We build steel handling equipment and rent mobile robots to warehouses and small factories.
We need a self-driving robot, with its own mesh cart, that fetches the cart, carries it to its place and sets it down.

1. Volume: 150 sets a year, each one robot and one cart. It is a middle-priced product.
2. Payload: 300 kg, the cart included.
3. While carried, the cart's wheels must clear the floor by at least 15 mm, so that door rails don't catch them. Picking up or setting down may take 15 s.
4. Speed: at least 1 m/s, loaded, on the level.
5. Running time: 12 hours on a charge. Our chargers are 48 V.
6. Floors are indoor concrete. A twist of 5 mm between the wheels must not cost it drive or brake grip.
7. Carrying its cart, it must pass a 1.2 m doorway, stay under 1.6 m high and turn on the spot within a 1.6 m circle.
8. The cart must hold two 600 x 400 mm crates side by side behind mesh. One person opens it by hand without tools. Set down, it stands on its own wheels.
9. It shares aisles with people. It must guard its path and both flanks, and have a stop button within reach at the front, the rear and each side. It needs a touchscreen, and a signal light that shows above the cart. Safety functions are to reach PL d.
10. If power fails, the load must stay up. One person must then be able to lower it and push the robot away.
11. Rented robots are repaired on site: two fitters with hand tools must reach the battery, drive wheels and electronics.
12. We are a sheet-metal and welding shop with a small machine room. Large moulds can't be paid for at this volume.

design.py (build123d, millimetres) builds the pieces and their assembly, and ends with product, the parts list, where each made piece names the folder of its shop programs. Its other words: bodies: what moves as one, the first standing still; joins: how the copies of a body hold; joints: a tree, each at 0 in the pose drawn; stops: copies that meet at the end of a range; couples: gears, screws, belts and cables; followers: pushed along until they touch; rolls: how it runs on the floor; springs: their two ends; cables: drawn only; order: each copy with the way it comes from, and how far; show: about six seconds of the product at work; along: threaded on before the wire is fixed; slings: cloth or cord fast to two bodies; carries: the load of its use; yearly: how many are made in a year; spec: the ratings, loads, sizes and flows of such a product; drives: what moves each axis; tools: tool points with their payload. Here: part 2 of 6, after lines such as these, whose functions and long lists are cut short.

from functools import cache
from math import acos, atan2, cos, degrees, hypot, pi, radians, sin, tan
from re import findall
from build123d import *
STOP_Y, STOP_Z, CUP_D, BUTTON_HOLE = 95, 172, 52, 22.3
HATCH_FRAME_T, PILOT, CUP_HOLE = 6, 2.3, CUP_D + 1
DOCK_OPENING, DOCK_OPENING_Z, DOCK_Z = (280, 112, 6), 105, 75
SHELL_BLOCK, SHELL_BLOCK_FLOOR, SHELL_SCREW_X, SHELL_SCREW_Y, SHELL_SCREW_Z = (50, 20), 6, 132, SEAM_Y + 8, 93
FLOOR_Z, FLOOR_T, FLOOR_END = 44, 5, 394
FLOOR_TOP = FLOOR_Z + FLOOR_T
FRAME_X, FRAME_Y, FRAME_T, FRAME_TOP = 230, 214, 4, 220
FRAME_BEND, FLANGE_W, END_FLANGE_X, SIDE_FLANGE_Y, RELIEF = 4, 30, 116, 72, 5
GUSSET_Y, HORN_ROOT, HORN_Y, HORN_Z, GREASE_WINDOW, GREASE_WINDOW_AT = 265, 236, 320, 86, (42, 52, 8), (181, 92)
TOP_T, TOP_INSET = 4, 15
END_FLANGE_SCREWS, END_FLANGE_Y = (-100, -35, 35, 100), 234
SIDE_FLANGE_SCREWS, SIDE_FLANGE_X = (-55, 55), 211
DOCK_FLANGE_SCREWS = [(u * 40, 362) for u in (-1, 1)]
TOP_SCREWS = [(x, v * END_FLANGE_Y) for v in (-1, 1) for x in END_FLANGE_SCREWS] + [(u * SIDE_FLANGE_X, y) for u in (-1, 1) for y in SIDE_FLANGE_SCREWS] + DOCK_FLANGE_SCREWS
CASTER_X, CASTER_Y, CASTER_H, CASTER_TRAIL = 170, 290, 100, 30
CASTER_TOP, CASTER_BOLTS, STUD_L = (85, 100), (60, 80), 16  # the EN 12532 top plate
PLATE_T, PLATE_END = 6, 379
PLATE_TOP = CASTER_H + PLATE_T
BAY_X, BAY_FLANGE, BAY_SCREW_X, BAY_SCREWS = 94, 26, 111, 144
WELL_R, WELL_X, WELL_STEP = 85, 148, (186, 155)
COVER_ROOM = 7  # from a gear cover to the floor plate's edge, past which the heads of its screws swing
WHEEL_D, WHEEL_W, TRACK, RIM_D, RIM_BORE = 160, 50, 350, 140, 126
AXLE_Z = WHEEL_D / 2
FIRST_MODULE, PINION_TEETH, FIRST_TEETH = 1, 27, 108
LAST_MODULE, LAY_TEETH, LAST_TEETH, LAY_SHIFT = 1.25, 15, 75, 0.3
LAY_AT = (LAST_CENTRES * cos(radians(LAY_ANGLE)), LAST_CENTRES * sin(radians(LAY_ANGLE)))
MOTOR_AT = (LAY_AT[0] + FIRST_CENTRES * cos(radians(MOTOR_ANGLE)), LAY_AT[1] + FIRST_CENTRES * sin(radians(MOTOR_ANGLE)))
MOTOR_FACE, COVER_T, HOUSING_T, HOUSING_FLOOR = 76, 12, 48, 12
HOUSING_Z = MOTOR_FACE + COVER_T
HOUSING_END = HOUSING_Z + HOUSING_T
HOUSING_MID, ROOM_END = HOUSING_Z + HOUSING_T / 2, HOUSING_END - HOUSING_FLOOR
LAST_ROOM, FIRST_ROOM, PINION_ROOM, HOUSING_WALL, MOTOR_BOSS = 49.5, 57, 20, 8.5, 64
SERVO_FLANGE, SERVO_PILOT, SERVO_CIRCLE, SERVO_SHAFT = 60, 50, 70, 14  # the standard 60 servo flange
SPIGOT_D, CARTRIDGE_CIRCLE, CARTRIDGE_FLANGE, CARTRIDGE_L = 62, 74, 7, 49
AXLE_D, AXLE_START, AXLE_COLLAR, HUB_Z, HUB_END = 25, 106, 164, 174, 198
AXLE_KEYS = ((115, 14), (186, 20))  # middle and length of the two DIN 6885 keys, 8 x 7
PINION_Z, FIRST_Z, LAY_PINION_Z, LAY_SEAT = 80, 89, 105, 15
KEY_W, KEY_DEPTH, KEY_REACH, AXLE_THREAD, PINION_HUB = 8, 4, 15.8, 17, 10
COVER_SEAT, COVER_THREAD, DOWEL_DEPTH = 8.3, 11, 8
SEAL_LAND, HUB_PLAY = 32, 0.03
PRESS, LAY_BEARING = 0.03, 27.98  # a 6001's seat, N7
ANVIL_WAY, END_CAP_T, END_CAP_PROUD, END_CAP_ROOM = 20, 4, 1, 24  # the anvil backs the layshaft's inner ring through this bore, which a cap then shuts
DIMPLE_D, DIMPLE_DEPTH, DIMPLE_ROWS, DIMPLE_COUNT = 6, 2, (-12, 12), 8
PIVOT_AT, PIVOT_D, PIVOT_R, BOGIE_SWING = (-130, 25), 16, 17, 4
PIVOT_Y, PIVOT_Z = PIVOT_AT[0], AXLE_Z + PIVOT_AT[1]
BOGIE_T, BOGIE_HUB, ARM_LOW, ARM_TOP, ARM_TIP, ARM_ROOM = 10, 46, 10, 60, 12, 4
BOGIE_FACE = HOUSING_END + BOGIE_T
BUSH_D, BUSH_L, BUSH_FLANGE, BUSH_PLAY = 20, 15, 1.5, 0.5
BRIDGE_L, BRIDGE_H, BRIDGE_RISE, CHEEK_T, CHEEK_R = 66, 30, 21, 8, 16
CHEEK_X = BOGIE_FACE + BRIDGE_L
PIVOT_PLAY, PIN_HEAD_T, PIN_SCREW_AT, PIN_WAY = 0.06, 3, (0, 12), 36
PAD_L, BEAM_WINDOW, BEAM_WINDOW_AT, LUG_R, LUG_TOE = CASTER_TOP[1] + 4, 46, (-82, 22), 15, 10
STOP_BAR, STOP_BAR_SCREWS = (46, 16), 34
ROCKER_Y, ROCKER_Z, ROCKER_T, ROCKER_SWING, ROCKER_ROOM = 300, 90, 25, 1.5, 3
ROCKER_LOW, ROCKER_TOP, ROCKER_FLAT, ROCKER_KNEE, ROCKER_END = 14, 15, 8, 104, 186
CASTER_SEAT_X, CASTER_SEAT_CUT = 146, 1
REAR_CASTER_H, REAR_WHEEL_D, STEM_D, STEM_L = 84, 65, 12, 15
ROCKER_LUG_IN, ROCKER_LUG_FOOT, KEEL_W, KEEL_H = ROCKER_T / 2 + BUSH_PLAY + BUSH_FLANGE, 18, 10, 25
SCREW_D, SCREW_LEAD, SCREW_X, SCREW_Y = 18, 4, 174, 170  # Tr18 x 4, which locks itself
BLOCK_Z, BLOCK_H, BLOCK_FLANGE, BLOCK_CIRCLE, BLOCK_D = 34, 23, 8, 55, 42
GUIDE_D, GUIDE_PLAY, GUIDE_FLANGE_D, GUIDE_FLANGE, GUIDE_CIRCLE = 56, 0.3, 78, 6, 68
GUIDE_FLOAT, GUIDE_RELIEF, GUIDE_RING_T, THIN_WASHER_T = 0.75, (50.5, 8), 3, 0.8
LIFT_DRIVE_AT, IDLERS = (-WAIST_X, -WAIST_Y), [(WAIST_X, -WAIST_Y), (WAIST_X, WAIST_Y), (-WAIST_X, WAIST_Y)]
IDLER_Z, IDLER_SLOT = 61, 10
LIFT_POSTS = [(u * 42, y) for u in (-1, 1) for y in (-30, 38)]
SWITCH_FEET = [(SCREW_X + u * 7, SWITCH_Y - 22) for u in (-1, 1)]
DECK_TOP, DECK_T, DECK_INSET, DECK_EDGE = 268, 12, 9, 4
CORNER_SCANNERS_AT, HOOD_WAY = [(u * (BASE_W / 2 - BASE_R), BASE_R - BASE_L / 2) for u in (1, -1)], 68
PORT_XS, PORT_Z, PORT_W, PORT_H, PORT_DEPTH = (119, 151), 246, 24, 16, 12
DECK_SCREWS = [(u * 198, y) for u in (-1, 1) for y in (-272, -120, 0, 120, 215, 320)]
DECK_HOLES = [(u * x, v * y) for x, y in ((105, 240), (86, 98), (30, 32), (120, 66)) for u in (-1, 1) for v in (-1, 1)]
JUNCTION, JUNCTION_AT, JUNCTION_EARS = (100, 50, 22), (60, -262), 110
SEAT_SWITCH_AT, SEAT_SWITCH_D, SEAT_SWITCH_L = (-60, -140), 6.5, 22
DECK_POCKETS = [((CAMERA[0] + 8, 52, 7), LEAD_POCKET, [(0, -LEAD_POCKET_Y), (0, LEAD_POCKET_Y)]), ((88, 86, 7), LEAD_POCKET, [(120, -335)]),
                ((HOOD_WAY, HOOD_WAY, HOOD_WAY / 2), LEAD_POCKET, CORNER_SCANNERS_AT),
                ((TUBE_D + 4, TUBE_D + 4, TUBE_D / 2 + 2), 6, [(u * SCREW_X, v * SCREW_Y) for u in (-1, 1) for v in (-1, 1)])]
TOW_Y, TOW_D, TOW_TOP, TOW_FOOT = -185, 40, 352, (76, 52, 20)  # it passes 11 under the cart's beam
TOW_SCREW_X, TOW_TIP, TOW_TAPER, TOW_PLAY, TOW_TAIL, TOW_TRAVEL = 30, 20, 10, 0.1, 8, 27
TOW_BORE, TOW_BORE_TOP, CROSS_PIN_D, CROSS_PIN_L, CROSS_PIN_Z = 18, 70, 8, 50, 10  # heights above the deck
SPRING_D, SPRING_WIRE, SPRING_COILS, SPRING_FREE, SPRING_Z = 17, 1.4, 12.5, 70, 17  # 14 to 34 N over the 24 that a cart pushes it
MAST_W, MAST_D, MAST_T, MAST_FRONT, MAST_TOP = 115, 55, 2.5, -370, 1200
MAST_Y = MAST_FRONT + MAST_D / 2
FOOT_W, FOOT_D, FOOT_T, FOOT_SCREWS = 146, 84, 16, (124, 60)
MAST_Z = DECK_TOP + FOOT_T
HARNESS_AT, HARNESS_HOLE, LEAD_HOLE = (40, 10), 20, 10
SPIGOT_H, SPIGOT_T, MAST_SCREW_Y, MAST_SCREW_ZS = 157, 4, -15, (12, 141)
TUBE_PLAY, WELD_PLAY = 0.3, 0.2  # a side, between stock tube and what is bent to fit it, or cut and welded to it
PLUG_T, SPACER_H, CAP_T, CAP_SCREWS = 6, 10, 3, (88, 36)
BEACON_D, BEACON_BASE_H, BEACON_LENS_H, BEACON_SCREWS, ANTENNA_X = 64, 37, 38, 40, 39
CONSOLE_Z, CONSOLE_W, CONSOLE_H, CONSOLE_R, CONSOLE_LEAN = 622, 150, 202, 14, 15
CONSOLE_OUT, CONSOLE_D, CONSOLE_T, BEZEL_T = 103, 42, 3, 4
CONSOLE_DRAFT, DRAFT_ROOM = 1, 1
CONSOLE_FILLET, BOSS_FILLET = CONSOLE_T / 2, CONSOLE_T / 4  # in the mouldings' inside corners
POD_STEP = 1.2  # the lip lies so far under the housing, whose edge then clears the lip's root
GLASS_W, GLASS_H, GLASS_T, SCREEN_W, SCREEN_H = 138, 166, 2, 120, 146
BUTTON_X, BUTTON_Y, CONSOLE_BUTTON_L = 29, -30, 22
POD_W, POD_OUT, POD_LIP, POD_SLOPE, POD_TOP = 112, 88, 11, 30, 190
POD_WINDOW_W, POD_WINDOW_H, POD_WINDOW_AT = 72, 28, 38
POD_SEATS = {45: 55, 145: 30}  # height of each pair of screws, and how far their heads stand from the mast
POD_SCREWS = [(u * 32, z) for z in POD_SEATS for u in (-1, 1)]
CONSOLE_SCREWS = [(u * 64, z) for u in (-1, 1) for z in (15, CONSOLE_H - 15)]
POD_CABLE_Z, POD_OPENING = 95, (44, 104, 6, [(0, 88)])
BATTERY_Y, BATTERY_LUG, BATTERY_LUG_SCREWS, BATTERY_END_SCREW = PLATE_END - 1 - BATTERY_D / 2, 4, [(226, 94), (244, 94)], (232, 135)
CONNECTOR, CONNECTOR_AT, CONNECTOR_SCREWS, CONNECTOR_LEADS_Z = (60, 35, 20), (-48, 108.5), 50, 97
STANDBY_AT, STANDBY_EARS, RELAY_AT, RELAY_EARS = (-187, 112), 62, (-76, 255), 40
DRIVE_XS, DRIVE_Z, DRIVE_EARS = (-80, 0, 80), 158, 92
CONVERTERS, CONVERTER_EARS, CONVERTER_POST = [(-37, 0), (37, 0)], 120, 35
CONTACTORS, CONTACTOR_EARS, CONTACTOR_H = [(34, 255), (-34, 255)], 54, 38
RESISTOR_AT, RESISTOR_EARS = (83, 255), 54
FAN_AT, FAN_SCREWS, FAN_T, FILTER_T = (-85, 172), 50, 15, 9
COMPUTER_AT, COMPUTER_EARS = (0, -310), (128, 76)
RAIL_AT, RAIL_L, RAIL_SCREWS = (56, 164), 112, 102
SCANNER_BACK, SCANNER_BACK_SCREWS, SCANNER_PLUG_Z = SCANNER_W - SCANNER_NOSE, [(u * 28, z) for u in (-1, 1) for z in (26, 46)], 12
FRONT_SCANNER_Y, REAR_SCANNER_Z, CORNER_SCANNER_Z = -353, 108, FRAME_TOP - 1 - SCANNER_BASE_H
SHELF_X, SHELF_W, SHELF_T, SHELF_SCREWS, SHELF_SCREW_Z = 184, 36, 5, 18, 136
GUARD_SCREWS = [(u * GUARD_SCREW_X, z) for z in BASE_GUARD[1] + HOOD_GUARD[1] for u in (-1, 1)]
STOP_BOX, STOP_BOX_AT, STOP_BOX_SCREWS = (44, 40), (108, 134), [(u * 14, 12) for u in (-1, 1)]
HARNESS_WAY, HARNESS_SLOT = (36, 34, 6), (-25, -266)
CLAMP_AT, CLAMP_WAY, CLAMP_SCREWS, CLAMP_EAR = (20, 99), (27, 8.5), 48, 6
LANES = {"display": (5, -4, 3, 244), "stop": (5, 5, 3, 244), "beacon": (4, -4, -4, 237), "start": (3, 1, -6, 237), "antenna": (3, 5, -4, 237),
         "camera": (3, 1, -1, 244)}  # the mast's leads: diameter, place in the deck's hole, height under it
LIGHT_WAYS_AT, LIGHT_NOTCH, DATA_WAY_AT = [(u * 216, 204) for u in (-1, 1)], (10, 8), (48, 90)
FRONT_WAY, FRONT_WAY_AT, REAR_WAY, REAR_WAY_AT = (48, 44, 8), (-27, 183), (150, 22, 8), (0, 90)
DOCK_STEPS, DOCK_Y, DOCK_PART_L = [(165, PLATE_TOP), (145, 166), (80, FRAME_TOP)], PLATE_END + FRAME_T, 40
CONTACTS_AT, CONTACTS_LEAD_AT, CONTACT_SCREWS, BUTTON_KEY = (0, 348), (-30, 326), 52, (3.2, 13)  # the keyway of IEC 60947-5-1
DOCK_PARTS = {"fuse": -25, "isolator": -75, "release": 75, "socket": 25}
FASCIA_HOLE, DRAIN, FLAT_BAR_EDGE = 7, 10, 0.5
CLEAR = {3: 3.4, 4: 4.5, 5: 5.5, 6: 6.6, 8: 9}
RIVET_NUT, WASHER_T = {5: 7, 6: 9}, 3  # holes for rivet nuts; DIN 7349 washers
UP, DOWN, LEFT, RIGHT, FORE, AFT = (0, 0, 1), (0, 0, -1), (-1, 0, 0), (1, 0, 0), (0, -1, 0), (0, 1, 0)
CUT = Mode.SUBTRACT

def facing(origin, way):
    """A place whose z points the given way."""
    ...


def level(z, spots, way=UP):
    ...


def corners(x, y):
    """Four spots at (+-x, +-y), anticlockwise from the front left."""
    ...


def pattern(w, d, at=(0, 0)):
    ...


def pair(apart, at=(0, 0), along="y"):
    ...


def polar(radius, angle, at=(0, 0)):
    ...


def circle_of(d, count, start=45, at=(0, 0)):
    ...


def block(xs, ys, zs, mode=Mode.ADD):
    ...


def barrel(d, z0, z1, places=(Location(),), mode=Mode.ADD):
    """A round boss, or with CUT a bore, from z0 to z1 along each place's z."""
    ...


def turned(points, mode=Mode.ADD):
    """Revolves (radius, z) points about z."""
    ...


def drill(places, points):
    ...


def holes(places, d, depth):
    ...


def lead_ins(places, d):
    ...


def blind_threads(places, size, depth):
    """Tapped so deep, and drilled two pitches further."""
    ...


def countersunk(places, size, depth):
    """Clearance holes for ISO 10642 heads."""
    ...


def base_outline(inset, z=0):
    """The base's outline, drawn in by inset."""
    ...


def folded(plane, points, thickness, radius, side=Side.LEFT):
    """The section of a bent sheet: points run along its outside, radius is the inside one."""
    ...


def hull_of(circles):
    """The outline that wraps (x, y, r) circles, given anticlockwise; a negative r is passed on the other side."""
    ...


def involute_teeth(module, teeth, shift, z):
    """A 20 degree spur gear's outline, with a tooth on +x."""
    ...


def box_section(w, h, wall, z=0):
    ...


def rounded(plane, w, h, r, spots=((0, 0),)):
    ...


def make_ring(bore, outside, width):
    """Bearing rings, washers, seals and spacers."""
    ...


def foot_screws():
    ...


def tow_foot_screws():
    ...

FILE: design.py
@cache
def make_deck():
    with BuildPart() as deck:
        extrude(base_outline(DECK_INSET), DECK_T)
        fillet(deck.edges().filter_by(Plane.XY), DECK_EDGE)
        for sizes, depth, spots in DECK_POCKETS:
            extrude(rounded(Plane.XY, *sizes, spots), depth, mode=CUT)
        holes(level(DECK_T, [SEAT_SWITCH_AT]), CLEAR[6], DECK_T)
        blind_threads(level(0, pair(JUNCTION_EARS, JUNCTION_AT, "x"), DOWN), 4, 7)
        holes(level(DECK_T, [(HARNESS_AT[0], MAST_Y + HARNESS_AT[1])]), HARNESS_HOLE, DECK_T)
        holes(level(DECK_T, DECK_HOLES), 8, DECK_T)
        countersunk(level(DECK_T, DECK_SCREWS), 6, DECK_T)
        countersunk(level(0, foot_screws(), DOWN), 8, DECK_T)
        countersunk(level(0, tow_foot_screws(), DOWN), 6, DECK_T)
        holes(level(DECK_T, [(0, TOW_Y)]), TOW_D + 1, DECK_T)
    return deck.part


@cache
def make_service_port():
    with BuildPart() as port:
        extrude(rounded(Plane.XY, PORT_W + 6, PORT_H + 2, 3), 1.5)
        extrude(rounded(Plane.XY, PORT_W - 0.1, PORT_H - 4.1, 2), -PORT_DEPTH)  # its spring catches are left out
    return port.part


@cache
def make_tow_foot():
    """Guides the tow pin, and holds its cross pin."""
    w, d, h = TOW_FOOT
    with BuildPart() as foot:
        extrude(rounded(Plane.XY, w, d, 3), h)
        holes(level(h, [(0, 0)]), TOW_D, h)
        lead_ins(level(h, [(0, 0)]), TOW_D)
        holes([facing((0, -d / 2, CROSS_PIN_Z), FORE)], CROSS_PIN_D, d)
        blind_threads(level(0, pair(2 * TOW_SCREW_X, along="x"), DOWN), 6, 11)
    return foot.part


def tow_slot():
    """The cross pin's way in the tow pin: width, length and the height of its middle."""
    return CROSS_PIN_D + 0.4, TOW_TRAVEL + CROSS_PIN_D, CROSS_PIN_Z + TOW_TRAVEL / 2


@cache
def make_tow_pin():
    """z = 0 is the deck's top. The cart's flat tray pushes the pin down against its spring; the slot's ends are its stops."""
    r, top, (w, length, middle) = (TOW_D - TOW_PLAY) / 2, TOW_TOP - DECK_TOP, tow_slot()
    with BuildPart() as pin:
        turned([(TOW_BORE / 2, -TOW_TAIL), (r - 1, -TOW_TAIL), (r, 1 - TOW_TAIL), (r, top - TOW_TAPER), (TOW_TIP / 2, top), (0, top), (0, TOW_BORE_TOP), (TOW_BORE / 2, TOW_BORE_TOP)])
        extrude(rounded(Plane.XZ, w, length, w / 2, [(0, middle)]), TOW_D, both=True, mode=CUT)
    return pin.part


def make_tow_spring():
    return make_ring(SPRING_D - 2 * SPRING_WIRE, SPRING_D, TOW_BORE_TOP - SPRING_Z)


# ================================================================ Mast and console
@cache
def make_mast_foot():
    with BuildPart() as foot:
        extrude(rounded(Plane.XY, FOOT_W, FOOT_D, 3), FOOT_T)
        holes(level(FOOT_T, [HARNESS_AT]), HARNESS_HOLE, FOOT_T)
        blind_threads(level(0, pattern(*FOOT_SCREWS), DOWN), 8, 10)
    return foot.part


@cache
def make_harness_bung():
    """Lines the hole through deck and foot, and grips each lead."""
    with BuildPart() as bung:
        barrel(HARNESS_HOLE + 0.06, 6 - DECK_T, FOOT_T)
        for d, x, y, _ in LANES.values():
            holes(level(FOOT_T, [(x, y)]), d + 0.2, FOOT_T + DECK_T)
    return bung.part


def mast_screws(x):
    return [facing((u * x, MAST_SCREW_Y, z), (u, 0, 0)) for u in (-1, 1) for z in MAST_SCREW_ZS]


@cache
def make_mast_spigot():
    x, y = MAST_W / 2 - MAST_T - TUBE_PLAY, MAST_D / 2 - MAST_T - TUBE_PLAY
    with BuildPart() as spigot:
        extrude(folded(Plane.XY, [(x, 1 - y), (x, y), (-x, y), (-x, 1 - y)], SPIGOT_T, SPIGOT_T), SPIGOT_H, dir=UP)
        holes(mast_screws(x), 4, SPIGOT_T)
    return spigot.part


@cache
def make_mast():
    console = CONSOLE_Z - MAST_Z
    with BuildPart() as mast:
        extrude(box_section(MAST_W, MAST_D, MAST_T), MAST_TOP - MAST_Z)
        holes(mast_screws(MAST_W / 2), CLEAR[4], MAST_T)
        holes([facing((x, -MAST_D / 2, console + z), FORE) for x, z in POD_SCREWS], RIVET_NUT[5], MAST_T)
        holes([facing((0, -MAST_D / 2, console + POD_CABLE_Z), FORE)], HARNESS_HOLE, MAST_T)
    return mast.part


@cache
def make_mast_plug():
    with BuildPart() as plug:
        extrude(rounded(Plane.XY, MAST_W - 2 * (MAST_T + WELD_PLAY), MAST_D - 2 * (MAST_T + WELD_PLAY), 1, [(0, -WELD_PLAY)]), PLUG_T)  # it lies against the front wall
        holes(level(PLUG_T, pattern(*CAP_SCREWS)), 4, PLUG_T)
        holes(level(PLUG_T, [(0, 0), (ANTENNA_X, 0)]), LEAD_HOLE, PLUG_T)
    return plug.part


@cache
def make_mast_cap():
    with BuildPart() as cap:
        extrude(rounded(Plane.XY, MAST_W - 3, MAST_D, 3), CAP_T)
        holes(level(CAP_T, pattern(*CAP_SCREWS) + pair(BEACON_SCREWS, along="x")), CLEAR[4], CAP_T)
        holes(level(CAP_T, [(0, 0)]), LEAD_HOLE, CAP_T)
        holes(level(CAP_T, [(ANTENNA_X, 0)]), CLEAR[6], CAP_T)
    return cap.part


@cache
def make_beacon_base():
    with BuildPart() as base:
        barrel(BEACON_D, 0, BEACON_BASE_H)
        barrel(BEACON_D - 6, BEACON_BASE_H, BEACON_BASE_H + 5)
        holes(level(0, pair(BEACON_SCREWS, along="x"), DOWN), 4, 8)
    return base.part


@cache
def make_beacon_lens():
    with BuildPart() as lens:
        barrel(BEACON_D, 0, BEACON_LENS_H)
        fillet(lens.edges().sort_by(Axis.Z)[-1], 4)
        barrel(BEACON_D - 6, 0, BEACON_LENS_H - 4, mode=CUT)
    return lens.part


@cache
def make_antenna():
    with BuildPart() as antenna:
        barrel(6, -CAP_T - 3, 0)
        barrel(11, 0, 13)
        for d, end in ((9, 11), (7, 17), (4.5, 24)):
            barrel(d, 0, end, [facing((0, 0, 5.5), RIGHT)])
    return antenna.part


def console_plane(behind=0):
    """The console's leaning front, or a plane so far behind it. Console and pod have their origin on the mast's front, level with the console's underside."""
    lean = radians(CONSOLE_LEAN)
    return Plane((0, behind - CONSOLE_OUT + CONSOLE_H / 2 * tan(lean), CONSOLE_H / 2), RIGHT, (0, -cos(lean), sin(lean)))


def console_back():
    return console_plane().offset(-CONSOLE_D * cos(radians(CONSOLE_LEAN)))


def pod_chin():
    slope = radians(POD_SLOPE)
    return Plane((0, POD_WINDOW_AT * cos(slope) - POD_OUT, -POD_LIP - POD_WINDOW_AT * sin(slope)), RIGHT, (0, -sin(slope), -cos(slope)))


def console_slab(wall, front, back):
    """What lies so far inside the console's sides, front and back."""
    grow = DRAFT_ROOM - wall
    with BuildPart() as slab:
        extrude(rounded(Plane.XZ, CONSOLE_W + 2 * grow, CONSOLE_H + 2 * grow, CONSOLE_R + grow, [(0, CONSOLE_H / 2)]), CONSOLE_OUT + 10, taper=CONSOLE_DRAFT)
        split(bisect_by=console_plane().offset(-front), keep=Keep.BOTTOM)
        split(bisect_by=console_back().offset(back), keep=Keep.TOP)
    return slab.part


def button_seats():
    draft = radians(CONSOLE_DRAFT)
    return [Plane((x, y, CONSOLE_H + DRAFT_ROOM + y * tan(draft)), RIGHT, (0, -sin(draft), cos(draft))).location for x, y in pair(2 * BUTTON_X, (0, BUTTON_Y), "x")]


def console_screws():
    return [facing((x, CONSOLE_D - CONSOLE_OUT + z * tan(radians(CONSOLE_LEAN)) + 1, z), AFT) for x, z in CONSOLE_SCREWS]


def drafted_bosses(places, d, length):
    """Bosses that grow from d at each place, against the way it faces."""
    with BuildPart() as bosses:
        with Locations(*[place * Rot(180, 0, 0) for place in places]):
            Cone(d / 2, d / 2 + length * tan(radians(CONSOLE_DRAFT)), length, align=(Align.CENTER, Align.CENTER, Align.MIN))
    return bosses.part


def boss_roots(moulding):
    """The edges where its bosses meet the front wall."""
    return [face.edges().filter_by(GeomType.ELLIPSE).sort_by(Axis.Y)[0] for face in moulding.faces(Select.LAST).filter_by(GeomType.CONE)]


def port_slot():
    return rounded(Plane.YZ.offset(CONSOLE_W / 2 + DRAFT_ROOM), 5, 16, 2.5, [(34 - CONSOLE_OUT, 34)])


def console_room():
    """The housing's inside, open toward the back."""
    front = console_plane()
    with BuildPart() as room:
        add(console_slab(CONSOLE_T, BEZEL_T, -1))
        fillet(room.faces().sort_by(Axis(front.origin, front.z_dir))[-1].edges(), CONSOLE_FILLET)
    return room.part


def console_moulding():
    front = console_plane()
    with BuildPart() as housing:
        add(console_slab(0, 0, 0))
        fillet(housing.faces().sort_by(Axis(front.origin, front.z_dir))[-1].edges(), 3)
        add(console_room(), mode=CUT)
        add(drafted_bosses(console_screws(), 6, CONSOLE_D + 2) & console_slab(1, 1, CONSOLE_T))
        fillet(boss_roots(housing), BOSS_FILLET)
        extrude(rounded(front, GLASS_W + 0.8, GLASS_H + 1.8, 9.4), GLASS_T / cos(radians(CONSOLE_LEAN)), dir=AFT, mode=CUT)
        extrude(rounded(front, SCREEN_W + 4, SCREEN_H + 4, 4), BEZEL_T + 1, dir=AFT, mode=CUT)
        extrude(port_slot(), -CONSOLE_T - 3, mode=CUT)
    return housing.part


@cache
def make_console_housing():
    with BuildPart() as housing:
        add(console_moulding())
        drill(console_screws(), [(0, 0), (PILOT / 2, 0), (PILOT / 2, -15), (0, -15.7)])
        holes(button_seats(), BUTTON_HOLE, CONSOLE_T + 0.1)
    return housing.part


def pod_seats():
    return [facing((x, -POD_SEATS[z], z), FORE) for x, z in POD_SCREWS]


@cache
def make_console_back():
    with BuildPart() as back:
        add(console_slab(CONSOLE_T + 0.6, 0, 0) - console_slab(0, -1, CONSOLE_T))
        add(drafted_bosses(pod_seats(), 10, 12) & console_slab(0, 0, 1))
        barrel(6.5, -3, 0, console_screws())
        holes(console_screws(), CLEAR[3], 8)
        holes(pod_seats(), CLEAR[5], 12)
        extrude(rounded(Plane.XZ, *POD_OPENING), CONSOLE_OUT, mode=CUT)
    return back.part


def pod_body(wall):
    """All that lies within the pod's outside, or with wall within its inside; it is open toward the mast."""
    lean, draft, root, slope = tan(radians(CONSOLE_LEAN)), tan(radians(CONSOLE_DRAFT)), CONSOLE_D - CONSOLE_OUT, tan(radians(POD_SLOPE))
    with BuildPart() as body:
        with BuildSketch(Plane.YZ) as section:
            Polygon((10, -POD_LIP - (POD_OUT + 10) * slope), (10, POD_TOP + 20 * draft), (root + POD_TOP * lean, POD_TOP), (root - POD_STEP * lean, -POD_STEP),
                    (-POD_OUT, -POD_STEP - (POD_OUT + root) * draft), (-POD_OUT, -POD_LIP), align=None)
            if wall:
                offset(amount=-wall, kind=Kind.INTERSECTION)
            else:
                fillet(section.vertices().sort_by_distance((root, 0, 0))[0], CONSOLE_FILLET)
        extrude(amount=POD_W, both=True)
        extrude(rounded(Plane.XZ, POD_W + 2 * (DRAFT_ROOM - wall), 3 * CONSOLE_H, 1), POD_OUT + 1, taper=CONSOLE_DRAFT, mode=Mode.INTERSECT)
    return body.part


def pod_room():
    """The pod's inside, open toward the mast."""
    with BuildPart() as room:
        add(pod_body(CONSOLE_T))
        fillet([edge for edge in room.edges() if edge.center().Y < -1], CONSOLE_FILLET)
    return room.part


def pod_moulding():
    feet = [facing((x, 0, z), AFT) for x, z in POD_SCREWS]
    with BuildPart() as pod:
        add(pod_body(0) - pod_room())
        add(drafted_bosses(feet, 11, POD_OUT) & pod_body(1))
        fillet(boss_roots(pod), BOSS_FILLET)
        drill(feet, [(0, 0), (3.3, 0), (CLEAR[5] / 2, -55), (0, -55)])
        extrude(rounded(Plane.XZ, *POD_OPENING), POD_OUT, mode=CUT)
    return pod.part


@cache
def make_pod():
    with BuildPart() as pod:
        add(pod_moulding())
        extrude(rounded(pod_chin(), POD_WINDOW_W, POD_WINDOW_H, POD_WINDOW_H / 2), -CONSOLE_T, mode=CUT)
    return pod.part


@cache
def make_touchscreen():
    with BuildPart() as screen:
        extrude(rounded(Plane.XY, GLASS_W, GLASS_H, 9), -GLASS_T)
        extrude(rounded(Plane.XY.offset(-GLASS_T), SCREEN_W, SCREEN_H, 2), -9)
    return screen.part


@cache
def make_button(head, height, length, keyed=False):
    """A 22 panel button; the panel's face is z = 0. One that is turned by hand has a key at +y."""
    with BuildPart() as button:
        barrel(head, 0, height)
        fillet(button.edges().sort_by(Axis.Z)[-1], 1.5)
        barrel(22, -13, 0)
        barrel(19, -length, -13)
        if keyed:
            block((0.1 - BUTTON_KEY[0] / 2, BUTTON_KEY[0] / 2 - 0.1), (0, BUTTON_KEY[1] - 0.2), (1 - FRAME_T, 0))
    return button.part


# ================================================================ Chassis
def both_ways(spots):
    """The spots of the right drive module, and those of the left one, which is turned half round."""
    return spots + [(-x, -y) for x, y in spots]


def both_sides(spots):
    return spots + [(-x, y) for x, y in spots]


def converter_screws():
    return [spot for at in CONVERTERS for spot in pair(CONVERTER_EARS, at)]


def floor_part_screws():
    return [spot for at in CONTACTORS for spot in pair(CONTACTOR_EARS, at)] + pair(RESISTOR_EARS, RESISTOR_AT) + pair(RELAY_EARS, RELAY_AT) + pair(STANDBY_EARS, STANDBY_AT, "x") + pattern(*COMPUTER_EARS, COMPUTER_AT)


def lift_posts():
    return [(LIFT_DRIVE_AT[0] - x, LIFT_DRIVE_AT[1] - y) for x, y in LIFT_POSTS]


def arm_height(edge, y, swing):
    """Where an edge of the bogie's arm stands at y, with the bogie swung so far."""
    return round(PIVOT_Z + (edge - PIVOT_AT[1]) / cos(radians(swing)) + (y - PIVOT_Y) * tan(radians(swing)), 1)


def stop_bars():
    z = arm_height(ARM_TOP, -FRAME_Y - PLATE_T, -BOGIE_SWING) + STOP_BAR[1] / 2
    return both_sides([(HOUSING_END + BOGIE_T / 2, z)])


def stop_bar_screws():
    return [spot for at in stop_bars() for spot in pair(STOP_BAR_SCREWS, at, "x")]


def shelf_screws():
    return both_sides(pair(SHELF_SCREWS, (SHELF_X, SHELF_SCREW_Z), "x"))


def wall_holes(y, spots, d):
    holes([facing((x, y, z), AFT) for x, z in spots], d, FRAME_T)


@cache
def make_floor_plate():
    """Closes the belly under all three bays; only wheels, gearboxes and the lead screws' bearing blocks reach through."""
    with BuildPart() as floor:
        with BuildSketch():
            Rectangle(2 * FRAME_X, 2 * FRAME_Y)
            RectangleRounded(2 * (BAY_X + FRAME_T), 2 * FLOOR_END, 10)
            with Locations(*both_sides([(FRAME_X, 0)])):
                Rectangle(2 * (FRAME_X - WELL_X), 2 * WELL_R, mode=CUT)
            with Locations(*both_ways([((MOTOR_FACE - COVER_ROOM + WELL_X) / 2, -25)])):
                RectangleRounded(WELL_X - MOTOR_FACE + COVER_ROOM, 172, 5, mode=CUT)
            with Locations(*both_sides([(WELL_X - 8, -30)])):
                RectangleRounded(16, 180, 5, mode=CUT)
            with Locations(*IDLERS):
                SlotOverall(CLEAR[6] + IDLER_SLOT, CLEAR[6], rotation=90, mode=CUT)  # belt tension
        extrude(amount=FLOOR_T)
        for spot in corners(SCREW_X, SCREW_Y):
            holes(level(FLOOR_T, [spot]), BLOCK_D + 0.4, FLOOR_T)
            holes(level(FLOOR_T, circle_of(BLOCK_CIRCLE, 4, at=spot)), CLEAR[5], FLOOR_T)
        holes(level(FLOOR_T, lift_posts()), CLEAR[6], FLOOR_T)
        holes(level(FLOOR_T, [CONTACTS_LEAD_AT]), LEAD_HOLE + 4, FLOOR_T)
        holes(level(FLOOR_T, pair(CONTACT_SCREWS, CONTACTS_AT, "x")), CLEAR[4], FLOOR_T)
        holes(level(FLOOR_T, converter_screws() + floor_part_screws() + SWITCH_FEET), 4, FLOOR_T)
    return floor.part


def bulkhead():
    """A cross wall on the floor plate, in the robot's frame at the rear, with its flange turned outward."""
    inner, x, root = FRAME_Y - FRAME_T, FRAME_X - FRAME_T, FRAME_TOP - FRAME_BEND - 2 * FRAME_T
    block((-x, x), (inner, FRAME_Y), (FLOOR_TOP, FRAME_TOP))
    block((-END_FLANGE_X - RELIEF, END_FLANGE_X + RELIEF), (inner, FRAME_Y), (root, FRAME_TOP), CUT)
    extrude(folded(Plane.YZ.offset(-END_FLANGE_X), [(FRAME_Y + FLANGE_W, FRAME_TOP), (inner, FRAME_TOP), (inner, root - 5)], FRAME_T, FRAME_BEND), 2 * END_FLANGE_X, dir=RIGHT)
    holes(level(FRAME_TOP, [(x, END_FLANGE_Y) for x in END_FLANGE_SCREWS]), 4, FRAME_T)

@cache
def make_front_bulkhead():
    """Stands turned half round. The bogies' arms drop into its slots, whose floors are their lower stops."""
    def turned_round(spots):
        return [(-x, z) for x, z in spots]

    with BuildPart() as wall:
        bulkhead()
        for u in (-1, 1):
            block((u * (HOUSING_END - ARM_ROOM), u * (BOGIE_FACE + ARM_ROOM)), (0, FRAME_Y), (arm_height(ARM_LOW, -FRAME_Y, BOGIE_SWING), FRAME_TOP), CUT)
        extrude(rounded(Plane.XZ.offset(-FRAME_Y), *FRONT_WAY, turned_round([FRONT_WAY_AT])), FRAME_T, mode=CUT)
        wall_holes(FRAME_Y, turned_round([FAN_AT]), FAN_SCREWS + 6)
        wall_holes(FRAME_Y, turned_round(pattern(FAN_SCREWS, FAN_SCREWS, FAN_AT) + pair(RAIL_SCREWS, RAIL_AT, "x")), 4)
        wall_holes(FRAME_Y, stop_bar_screws() + shelf_screws(), 5)
        wall_holes(FRAME_Y, LIGHT_WAYS_AT + turned_round([DATA_WAY_AT]), LEAD_HOLE)
    return wall.part


@cache
def make_rear_bulkhead():
    with BuildPart() as wall:
        bulkhead()
        extrude(rounded(Plane.XZ.offset(-FRAME_Y), *REAR_WAY, [REAR_WAY_AT]), FRAME_T, mode=CUT)
        extrude(rounded(Plane.XZ.offset(-FRAME_Y), LIGHT_NOTCH[0], 2 * LIGHT_NOTCH[1], 4, [(x, FRAME_TOP) for x, _ in LIGHT_WAYS_AT]), FRAME_T, mode=CUT)  # the lights' leads run over the battery
        wall_holes(FRAME_Y, [spot for at in DRIVE_XS for spot in pair(DRIVE_EARS, (at, DRIVE_Z))], 4)
    return wall.part


@cache
def make_side_plate():
    """The right one; the left is the same, turned half round. The drive wheel comes off through its arch.

    The gusset is the battery's end stop on the right; on the left the battery slides out over the bare horn.
    """
    outside, root = Plane.YZ.offset(FRAME_X), FRAME_TOP - FRAME_BEND - 2 * FRAME_T
    horn = [(HORN_ROOT, FLOOR_TOP), (HORN_ROOT + 14, HORN_Z - 3), (HORN_Y, HORN_Z), (HORN_Y, PLATE_TOP)]
    gusset, bare = [(GUSSET_Y, PLATE_TOP), (FRAME_Y + 8, FRAME_TOP)], [(FRAME_Y, PLATE_TOP), (FRAME_Y, FRAME_TOP)]
    relief = [(SIDE_FLANGE_Y + RELIEF, FRAME_TOP), (SIDE_FLANGE_Y + RELIEF, root)]
    with BuildPart() as plate:
        with BuildSketch(outside):
            Polygon(*horn, *gusset, *relief, *[(-y, z) for y, z in reversed(horn + bare + relief)], align=None)
            with Locations(*both_sides([GREASE_WINDOW_AT])):
                RectangleRounded(*GREASE_WINDOW, mode=CUT)  # to grease the screws and see the belt; the hatch opens on one
            with Locations((0, 0)):
                SlotCenterToCenter(2 * AXLE_Z, 2 * WELL_R, rotation=90, mode=CUT)
            with Locations(*both_sides([(PIVOT_Y, PIVOT_Z)])):
                Circle(PIN_WAY / 2, mode=CUT)  # for reamer and pivot pin
        extrude(amount=FRAME_T, dir=LEFT)
        extrude(folded(Plane.XZ.offset(SIDE_FLANGE_Y), [(FRAME_X, root - 5), (FRAME_X, FRAME_TOP), (FRAME_X - FLANGE_W + 2, FRAME_TOP)], FRAME_T, FRAME_BEND), 2 * SIDE_FLANGE_Y, dir=AFT)
        holes(level(FRAME_TOP, [(SIDE_FLANGE_X, y) for y in SIDE_FLANGE_SCREWS]), 4, FRAME_T)
        holes([facing((FRAME_X, y, STOP_Z), RIGHT) for y in (-STOP_Y, STOP_Y)], BUTTON_HOLE, FRAME_T)
        holes([facing((FRAME_X, *BATTERY_END_SCREW), RIGHT)], CLEAR[6], FRAME_T)
        holes([facing((FRAME_X, -y, z), RIGHT) for y, z in BATTERY_LUG_SCREWS], 5, FRAME_T)
        holes([facing((FRAME_X, y, SHELL_SCREW_Z), RIGHT) for y in (-SHELL_SCREW_Y, SHELL_SCREW_Y)], 4, FRAME_T)
    return plate.part


@cache
def make_well_wall():
    """Stands before or behind a drive wheel, and keeps its spray from the lift."""
    x, (step_x, step_z) = FRAME_X - FRAME_T, WELL_STEP
    with BuildPart() as wall:
        with BuildSketch():
            Polygon((WELL_X, FLOOR_TOP), (x, FLOOR_TOP), (x, step_z), (step_x, step_z), (step_x, FRAME_TOP - 8), (WELL_X, FRAME_TOP - 8), align=None)
        extrude(amount=FRAME_T / 2, both=True)
    return wall.part


@cache
def make_bay_wall():
    """Parts the front bay from a caster's well."""
    length = PLATE_END - FRAME_Y
    with BuildPart() as wall:
        extrude(folded(Plane.XZ.offset(length / 2), [(BAY_X + BAY_FLANGE, CASTER_H), (BAY_X, CASTER_H), (BAY_X, FLOOR_TOP)], FRAME_T, FRAME_BEND), length, dir=AFT)
        holes(level(CASTER_H, pair(BAY_SCREWS, (BAY_SCREW_X, 0))), 4, FRAME_T)
    return wall.part


@cache
def make_rear_bay_wall():
    """Parts the rear bay from a caster's well. The rocker drops into its notch, whose floor is the roll stop."""
    notch = ROCKER_T / 2 + ROCKER_ROOM
    with BuildPart() as wall:
        block((FRAME_Y, PLATE_END), (FLOOR_TOP, CASTER_H + PLATE_T / 2), (-FRAME_T / 2, FRAME_T / 2))
        block((ROCKER_Y - notch, ROCKER_Y + notch), (ROCKER_Z - ROCKER_LOW, PLATE_TOP), (-FRAME_T, FRAME_T), CUT)
    return wall.part


@cache
def make_caster_plate():
    """Roofs a rear caster's well, and carries one end of the battery. The rocker's end swings in its slot."""
    with BuildPart() as plate:
        with BuildSketch() as outline:
            with Locations((BAY_X + FRAME_T, FRAME_Y)):
                Rectangle(FRAME_X - BAY_X - 2 * FRAME_T, PLATE_END - FRAME_Y, align=Align.MIN)
            fillet(outline.vertices().group_by(Axis.Y)[-1].sort_by(Axis.X)[-1], 56)
            with Locations((0, ROCKER_Y)):
                RectangleRounded(2 * (ROCKER_END + ROCKER_ROOM), ROCKER_T + 2 * ROCKER_ROOM, ROCKER_ROOM, mode=CUT)
        extrude(amount=PLATE_T / 2, both=True)
    return plate.part


def dock_panel_screws():
    """From inside, into the rear scanner and the rear stop button."""
    return [(x, REAR_SCANNER_Z + z) for x, z in SCANNER_BACK_SCREWS] + [(STOP_BOX_AT[0] + x, STOP_BOX_AT[1] + z) for x, z in STOP_BOX_SCREWS]


def connector_screws():
    return pair(CONNECTOR_SCREWS, (CONNECTOR_AT[0], CONNECTOR_LEADS_Z), "x")


@cache
def make_dock_panel():
    """The chassis' rear wall. It guides the battery, and leads a knock on the scanner's guards into caster plates and top plate."""
    *steps, (tower, top) = DOCK_STEPS
    face, (key_w, key_reach), lead_z = Plane.XZ.offset(-DOCK_Y), BUTTON_KEY, REAR_SCANNER_Z + SCANNER_PLUG_Z
    with BuildPart() as panel:
        for x, z in steps:
            block((-x, x), (PLATE_END, DOCK_Y), (FLOOR_TOP, z))
        extrude(folded(Plane.YZ.offset(-tower), [(DOCK_Y, PLATE_TOP), (DOCK_Y, top), (DOCK_Y - FLANGE_W, top)], FRAME_T, FRAME_BEND), 2 * tower, dir=RIGHT)
        holes(level(top, DOCK_FLANGE_SCREWS), 4, FRAME_T)
        wall_holes(DOCK_Y, [(x, DOCK_Z) for x in DOCK_PARTS.values()], BUTTON_HOLE)
        for x in DOCK_PARTS.values():
            block((x - key_w / 2, x + key_w / 2), (PLATE_END, DOCK_Y), (DOCK_Z, DOCK_Z + key_reach), CUT)
        extrude(rounded(face, 2 * LEAD_HOLE, LEAD_HOLE, LEAD_HOLE / 2, [(0, lead_z)]), FRAME_T, mode=CUT)
        wall_holes(DOCK_Y, [(STOP_BOX_AT[0], lead_z)], LEAD_HOLE)
        countersunk([facing((x, PLATE_END, z), FORE) for x, z in dock_panel_screws()], 4, FRAME_T)
        wall_holes(DOCK_Y, both_sides([(SHELL_SCREW_X, DOCK_Z)]) + connector_screws(), 4)
        wall_holes(DOCK_Y, GUARD_SCREWS, 5)
    return panel.part


@cache
def make_pivot_lug():
    """Stands on the floor plate, against the well's front wall, and leans out over the screw's pulley."""
    back, foot = -WELL_R - FRAME_T - PIVOT_Y - 1, FLOOR_TOP - PIVOT_Z + 1
    with BuildPart() as lug:
        extrude(hull_of([(0, 0, LUG_R), (LUG_TOE, foot, 1), (back, foot, 1), (back, -LUG_R, 1)]), BUSH_L)
        holes(level(BUSH_L, [(0, 0)]), BUSH_D, BUSH_L)
    return lug.part


@cache
def make_stop_bar():
    """Shuts a slot of the front bulkhead over the bogie's arm."""
    with BuildPart() as bar:
        extrude(rounded(Plane.XY, *STOP_BAR, 2), PLATE_T)
        holes(level(PLATE_T, pair(STOP_BAR_SCREWS, along="x")), CLEAR[5], PLATE_T)
    return bar.part


@cache
def make_top_plate():
    with BuildPart() as plate:
        extrude(base_outline(TOP_INSET), TOP_T)
        countersunk(level(TOP_T, TOP_SCREWS), 4, TOP_T)
        for spot in corners(SCREW_X, SCREW_Y):
            holes(level(TOP_T, [spot]), GUIDE_D + 2 * GUIDE_FLOAT, TOP_T)
            holes(level(TOP_T, circle_of(GUIDE_CIRCLE, 4, at=spot)), 4 + 2 * GUIDE_FLOAT, TOP_T)
        holes(level(TOP_T, CORNER_SCANNERS_AT), HOOD_WAY - 4, TOP_T)
        extrude(rounded(Plane.XY, *HARNESS_WAY, [HARNESS_SLOT]), TOP_T, mode=CUT)
        holes(level(TOP_T, pair(CLAMP_SCREWS, CLAMP_AT)), RIVET_NUT[5], TOP_T)
        extrude(rounded(Plane.XY, 8, 120, 4, [(k * 20, 0) for k in range(-3, 4)]), TOP_T, mode=CUT)  # the bellows breathes through these
    return plate.part


@cache
def make_harness_clamp():
    """The leads are taped up to fill it."""
    w, h = CLAMP_WAY
    with BuildPart() as clamp:
        extrude(rounded(Plane.XY, 12, CLAMP_SCREWS + 12, 6), CLAMP_EAR)
        block((-4, 4), (-w / 2 - 4, w / 2 + 4), (0, h + 5))
        block((-6, 6), (-w / 2, w / 2), (0, h), CUT)
        holes(level(CLAMP_EAR, pair(CLAMP_SCREWS)), CLEAR[5], CLAMP_EAR)
    return clamp.part


# ================================================================ Drive module
def gear_case_outline():
    x, y, half = *MOTOR_AT, MOTOR_BOSS / 2 - 6
    return hull_of([(0, 0, LAST_ROOM + HOUSING_WALL), (x + half, y + half, 6), (x - half, y + half, 6), (*LAY_AT, FIRST_ROOM + HOUSING_WALL)])


def cover_screws():
    first, last = FIRST_ROOM + HOUSING_WALL / 2, LAST_ROOM + HOUSING_WALL / 2
    return [polar(first, a, LAY_AT) for a in (180, 225, 265)] + [polar(last, a) for a in (285, 340, 40)] + [(-18, 88), (-97, 76)]


def cartridge_screws():
    return circle_of(CARTRIDGE_CIRCLE, 6, 0)


def cover_dowels():
    return [polar(FIRST_ROOM + HOUSING_WALL / 2, 155, LAY_AT), polar(LAST_ROOM + HOUSING_WALL / 2, 10)]


def dowel_slot():
    """The second dowel only clocks the cover, in a slot that points at the first."""
    (x0, y0), (x1, y1) = cover_dowels()
    with BuildSketch() as slot:
        with Locations((x1, y1)):
            SlotOverall(5, 4, rotation=degrees(atan2(y1 - y0, x1 - x0)))
    return slot.sketch


@cache
def make_gear_housing():
    """z = 0 is the face for the cover."""
    room = HOUSING_T - HOUSING_FLOOR
    with BuildPart() as housing:
        extrude(gear_case_outline(), HOUSING_T)
        with BuildSketch() as pocket:
            for spot, radius in (((0, 0), LAST_ROOM), (LAY_AT, FIRST_ROOM), (MOTOR_AT, PINION_ROOM)):
                with Locations(spot):
                    Circle(radius)
        extrude(amount=room, mode=CUT)
        holes(level(HOUSING_T, [(0, 0)]), SPIGOT_D, HOUSING_FLOOR)
        holes(level(room, [LAY_AT], DOWN), LAY_BEARING, 8)
        holes(level(HOUSING_T, [LAY_AT]), ANVIL_WAY, HOUSING_FLOOR)
        lead_ins(level(room, [LAY_AT], DOWN), LAY_BEARING)
        lead_ins(level(HOUSING_T, [(0, 0)]), SPIGOT_D)
        lead_ins(level(HOUSING_T, [LAY_AT]), ANVIL_WAY)
        holes(level(HOUSING_T, cartridge_screws()), 5, HOUSING_FLOOR)
        blind_threads(level(0, cover_screws(), DOWN), 4, COVER_THREAD)
        holes(level(0, cover_dowels(), DOWN), 4, DOWEL_DEPTH)
    return housing.part


@cache
def make_end_cap():
    """z = 0 is its inner face."""
    r = ANVIL_WAY / 2
    with BuildPart() as cap:
        turned([(0, 0), (r - 0.5, 0), (r, 0.5), (r, END_CAP_T), (0, END_CAP_T)])
    return cap.part


@cache
def make_gear_cover():
    """z = 0 is the face for the motor."""
    with BuildPart() as cover:
        extrude(gear_case_outline(), COVER_T)
        holes(level(COVER_T, [MOTOR_AT]), SERVO_PILOT, COVER_T)
        holes(level(COVER_T, circle_of(SERVO_CIRCLE, 4, at=MOTOR_AT)), 5, COVER_T)
        holes(level(COVER_T, [LAY_AT]), LAY_BEARING, COVER_SEAT)
        lead_ins(level(COVER_T, [LAY_AT]), LAY_BEARING)
        lead_ins(level(0, [MOTOR_AT], DOWN), SERVO_PILOT)
        holes(level(COVER_T, [LAY_AT]), 21, 9)
        holes(level(COVER_T, cover_screws()), CLEAR[4], COVER_T)
        holes(level(COVER_T, cover_dowels()[:1]), 4, COVER_T)
        extrude(dowel_slot(), COVER_T, mode=CUT)
    return cover.part


@cache
def make_bearing_cartridge():
    spigot, seat, face, end = (SPIGOT_D - 0.04) / 2, 25.99, HOUSING_FLOOR + BOGIE_T, CARTRIDGE_L
    flange, outer = face + CARTRIDGE_FLANGE, AXLE_COLLAR - 15 - ROOM_END
    with BuildPart() as cartridge:
        turned([(seat + 0.5, 0), (spigot - 0.5, 0), (spigot, 0.5), (spigot, face), (43, face), (43, flange), (31, flange), (31, end - 1), (30, end),
                (seat + 0.5, end), (seat, end - 0.5), (seat, outer), (23, outer), (23, 15), (seat, 15), (seat, 0.5)])
        holes(level(flange, cartridge_screws()), CLEAR[5], CARTRIDGE_FLANGE)
    return cartridge.part


@cache
def make_axle():
    r, collar, hub, end = AXLE_D / 2, AXLE_COLLAR - AXLE_START, HUB_Z - AXLE_START, HUB_END - 0.5 - AXLE_START
    slip, land = r - HUB_PLAY / 2, SEAL_LAND / 2
    with BuildPart() as axle:
        turned([(0, 0), (r - 0.5, 0), (r, 0.5), (r, collar), (land - 1, collar), (land, collar + 1), (land, hub), (slip, hub), (slip, end - 0.5), (slip - 0.5, end), (0, end)])
        for middle, length in AXLE_KEYS:
            extrude(rounded(Plane.YZ.offset(r - KEY_DEPTH), KEY_W, length, KEY_W / 2, [(0, middle - AXLE_START)]), 5, mode=CUT)
        blind_threads(level(end, [(0, 0)]), 6, AXLE_THREAD)
    return axle.part


def make_axle_spacer():
    return make_ring(AXLE_D + 1, 32, AXLE_COLLAR - ROOM_END - 30)


def keyway(width, reach, z0, z1):
    block((0, reach), (-width / 2, width / 2), (z0, z1), CUT)


def bore_with_lead(d, z0, z1):
    turned([(0, z0), (d / 2 + 0.5, z0), (d / 2, z0 + 0.5), (d / 2, z1 - 0.5), (d / 2 + 0.5, z1), (0, z1)], CUT)


@cache
def make_output_wheel():
    length = ROOM_END - AXLE_START
    with BuildPart() as wheel:
        extrude(involute_teeth(LAST_MODULE, LAST_TEETH, -LAY_SHIFT, 0), length - 2)
        barrel(36, 0, length)
        bore_with_lead(AXLE_D - PRESS, 0, length)
        keyway(KEY_W, KEY_REACH, 0, length)
    return wheel.part


@cache
def make_first_wheel():
    length = LAY_PINION_Z - FIRST_Z
    with BuildPart() as wheel:
        extrude(involute_teeth(FIRST_MODULE, FIRST_TEETH, 0, 2), 12)
        barrel(26, 0, length)
        bore_with_lead(LAY_SEAT, 0, length)
        holes(level(length, circle_of(62, 6, 0)), 22, length)
    return wheel.part


@cache
def make_layshaft():
    """z = 0 is the shoulder for the cover's bearing."""
    seat, pinion, end = (LAY_SEAT + PRESS) / 2, LAY_PINION_Z - HOUSING_Z, ROOM_END - HOUSING_Z
    with BuildPart() as shaft:
        turned([(0, -8), (5.5, -8), (6, -7.5), (6, 0), (seat - 0.5, 0), (seat, 0.5), (seat, end), (6, end), (6, end + 7.5), (5.5, end + 8), (0, end + 8)])
        extrude(involute_teeth(LAST_MODULE, LAY_TEETH, LAY_SHIFT, pinion), end - 1 - pinion)
    return shaft.part


@cache
def make_motor_pinion():
    with BuildPart() as pinion:
        extrude(involute_teeth(FIRST_MODULE, PINION_TEETH, 0, PINION_HUB), 14)
        barrel(24, 0, PINION_HUB)
        bore_with_lead(SERVO_SHAFT, 0, 24)
        keyway(5, 9.3, 0, 24)
        holes([facing((-12, 0, 5), LEFT)], 4, 8)
    return pinion.part


def dimples():
    """They key the tread to the rim."""
    return [facing((*polar(RIM_D / 2, a), z), (*polar(1, a), 0)) for z in DIMPLE_ROWS for a in range(30, 390, 360 // DIMPLE_COUNT)]


def dimple_section():
    r = DIMPLE_D / 2
    return [(0, 0), (r, 0), (r, -DIMPLE_DEPTH), (0, -DIMPLE_DEPTH - r * tan(radians(31)))]


@cache
def make_wheel_hub():
    """z = 0 is the wheel's middle plane."""
    w, rim, bore, inner, outer = WHEEL_W / 2, RIM_D / 2, RIM_BORE / 2, HUB_Z - TRACK / 2, HUB_END - TRACK / 2
    with BuildPart() as hub:
        turned([(0, inner), (bore, inner), (bore, -w), (rim, -w), (rim, w), (bore, w), (bore, outer), (0, outer)])
        bore_with_lead(AXLE_D, inner, outer)
        keyway(KEY_W, KEY_REACH, inner, outer)
        holes(level(outer, circle_of(86, 6, 30)), 24, outer - inner)
        drill(dimples(), dimple_section())
    return hub.part


@cache
def make_wheel_tread():
    with BuildPart() as tread:
        barrel(WHEEL_D, -WHEEL_W / 2, WHEEL_W / 2)
        fillet(tread.edges().filter_by(GeomType.CIRCLE), 5)
        with BuildPart(mode=CUT):
            barrel(RIM_D, -WHEEL_W / 2, WHEEL_W / 2)
            drill(dimples(), dimple_section())
    return tread.part


def end_disc(d, height, size):
    turned([(0, 0), (d / 2, 0), (d / 2, height - 0.5), (d / 2 - 0.5, height), (0, height)])
    countersunk(level(height, [(0, 0)]), size, height)


@cache
def make_wheel_washer():
    with BuildPart() as washer:
        end_disc(36, 5, 6)
    return washer.part


@cache
def make_servo(length):
    """A 60 flange servo with brake and encoder; its face is z = 0."""
    with BuildPart() as servo:
        extrude(rounded(Plane.XY, SERVO_FLANGE, SERVO_FLANGE, 5), -7)
        with BuildSketch(Plane.XY.offset(-7)) as body:
            Rectangle(SERVO_FLANGE, SERVO_FLANGE)
            chamfer(body.vertices(), 18)
        extrude(amount=27 - length)
        barrel(54, -length, 20 - length)
        barrel(SERVO_PILOT - 0.03, 0, 3)
        block((SERVO_FLANGE / 2, SERVO_FLANGE / 2 + 10), (-9, 9), (22 - length, 52 - length))  # power, brake and encoder plugs
        holes(level(0, circle_of(SERVO_CIRCLE, 4)), CLEAR[5], 7)
        barrel(17.1, -40, 3, mode=CUT)
    return servo.part


@cache
def make_servo_shaft():
    with BuildPart() as shaft:
        turned([(0, -39.9), (8.5, -39.9), (8.5, 4), (SERVO_SHAFT / 2 - 0.01, 4), (SERVO_SHAFT / 2 - 0.01, 29), (6, 30), (0, 30)])
        extrude(rounded(Plane.YZ, 4.98, 20, 2.5, [(0, 17)]), 9)
    return shaft.part


# ================================================================ Bogies
@cache
def make_bogie_beam():
    """Clamped between gear housing and bearing cartridge. Its window clears the right layshaft's end, and a notch in its hub the left one's."""
    step, tip, pad = PAD_L / 2 - CASTER_Y, -CASTER_Y - CASTER_BOLTS[1] / 2, PLATE_TOP - AXLE_Z
    with BuildPart() as beam:
        with BuildSketch():
            add(hull_of([(0, 0, BOGIE_HUB), (PIVOT_Y, PIVOT_AT[1] + BRIDGE_RISE + BRIDGE_H - 10, PIVOT_R), (*PIVOT_AT, PIVOT_R)]))
            Polygon((PIVOT_Y, ARM_TOP), (step, ARM_TOP), (tip, pad + ARM_TIP), (tip, pad), (step, pad), (step, ARM_LOW), (PIVOT_Y, ARM_LOW), align=None)
        extrude(amount=BOGIE_T)
        holes(level(BOGIE_T, [(0, 0)]), SPIGOT_D + 0.4, BOGIE_T)
        holes(level(BOGIE_T, cartridge_screws()), CLEAR[5], BOGIE_T)
        holes(level(BOGIE_T, [PIVOT_AT]), PIVOT_D, BOGIE_T)
        extrude(hull_of([(*BEAM_WINDOW_AT, BEAM_WINDOW / 2), (*LAY_AT, END_CAP_ROOM / 2)]), BOGIE_T, dir=UP, mode=CUT)
        holes(level(BOGIE_T, [(-LAY_AT[0], LAY_AT[1])]), END_CAP_ROOM, BOGIE_T)
    return beam.part


@cache
def make_bogie_bridge():
    with BuildPart() as bridge:
        Box(BRIDGE_L, BRIDGE_H, CHEEK_T)
    return bridge.part


@cache
def make_bogie_cheek():
    """With beam and bridge it makes a fork over both lugs; origin on the pivot."""
    with BuildPart() as cheek:
        extrude(hull_of([(0, 0, CHEEK_R), (0, BRIDGE_RISE + BRIDGE_H - 4, 9)]), CHEEK_T / 2, both=True)
        holes(level(CHEEK_T / 2, [(0, 0)]), PIVOT_D, CHEEK_T)
        holes(level(CHEEK_T / 2, [PIN_SCREW_AT]), 4, CHEEK_T)
    return cheek.part


@cache
def make_caster_pad():
    with BuildPart() as pad:
        extrude(rounded(Plane.XY, CASTER_TOP[0], PAD_L, 4), PLATE_T)
    return pad.part


@cache
def make_pivot_pin():
    """z = 0 is the underside of its head."""
    r, end = (PIVOT_D - PIVOT_PLAY) / 2, HOUSING_END + 0.5 - CHEEK_X - CHEEK_T
    with BuildPart() as pin:
        turned([(0, end), (r - 1, end), (r, end + 1), (r, 0), (CHEEK_R, 0), (CHEEK_R, PIN_HEAD_T - 0.5), (CHEEK_R - 0.5, PIN_HEAD_T), (0, PIN_HEAD_T)])
        holes(level(PIN_HEAD_T, [PIN_SCREW_AT]), CLEAR[4], PIN_HEAD_T)
    return pin.part


@cache
def make_pivot_bush():
    with BuildPart() as bush:
        turned([(PIVOT_D / 2, -BUSH_L), (BUSH_D / 2, -BUSH_L), (BUSH_D / 2, 0), (13, 0), (13, BUSH_FLANGE), (PIVOT_D / 2, BUSH_FLANGE)])
    return bush.part


# ================================================================ Rocker
def rocker_blank():
    """Its underside rises by the swing, and so lands flat on a stop."""
    seat = REAR_CASTER_H - ROCKER_Z
    half = [(ROCKER_KNEE, ROCKER_KNEE * tan(radians(ROCKER_SWING)) - ROCKER_LOW), (CASTER_SEAT_X, seat - CASTER_SEAT_CUT), (ROCKER_END, seat - CASTER_SEAT_CUT),
            (ROCKER_END, seat + STEM_L), (ROCKER_FLAT, ROCKER_TOP)]
    with BuildPart() as blank:
        with BuildSketch():
            Polygon((0, -ROCKER_LOW), *half, *[(-x, y) for x, y in reversed(half)], align=None)
        extrude(amount=ROCKER_T / 2, both=True)
    return blank.part


@cache
def make_rocker_beam():
    """A caster's stem screws into the seat under each end; a set screw from above holds the pin."""
    seat = REAR_CASTER_H - ROCKER_Z
    with BuildPart() as beam:
        add(rocker_blank())
        for u in (-1, 1):
            block((u * CASTER_SEAT_X, u * ROCKER_END), (seat - CASTER_SEAT_CUT, seat), (-ROCKER_T / 2, ROCKER_T / 2), CUT)
            holes([facing((u * CASTER_X, seat, 0), (0, -1, 0))], STEM_D, ROCKER_TOP - seat)
        holes(level(ROCKER_T / 2, [(0, 0)]), PIVOT_D, ROCKER_T)
        holes([facing((0, ROCKER_TOP, 0), (0, 1, 0))], 6, ROCKER_TOP)
    return beam.part


@cache
def make_keel():
    """Ties the rocker's lugs to the rear bulkhead and the dock panel."""
    with BuildPart() as keel:
        extrude(rounded(Plane.XY, KEEL_W, KEEL_H, FLAT_BAR_EDGE), PLATE_END - FRAME_Y)
    return keel.part
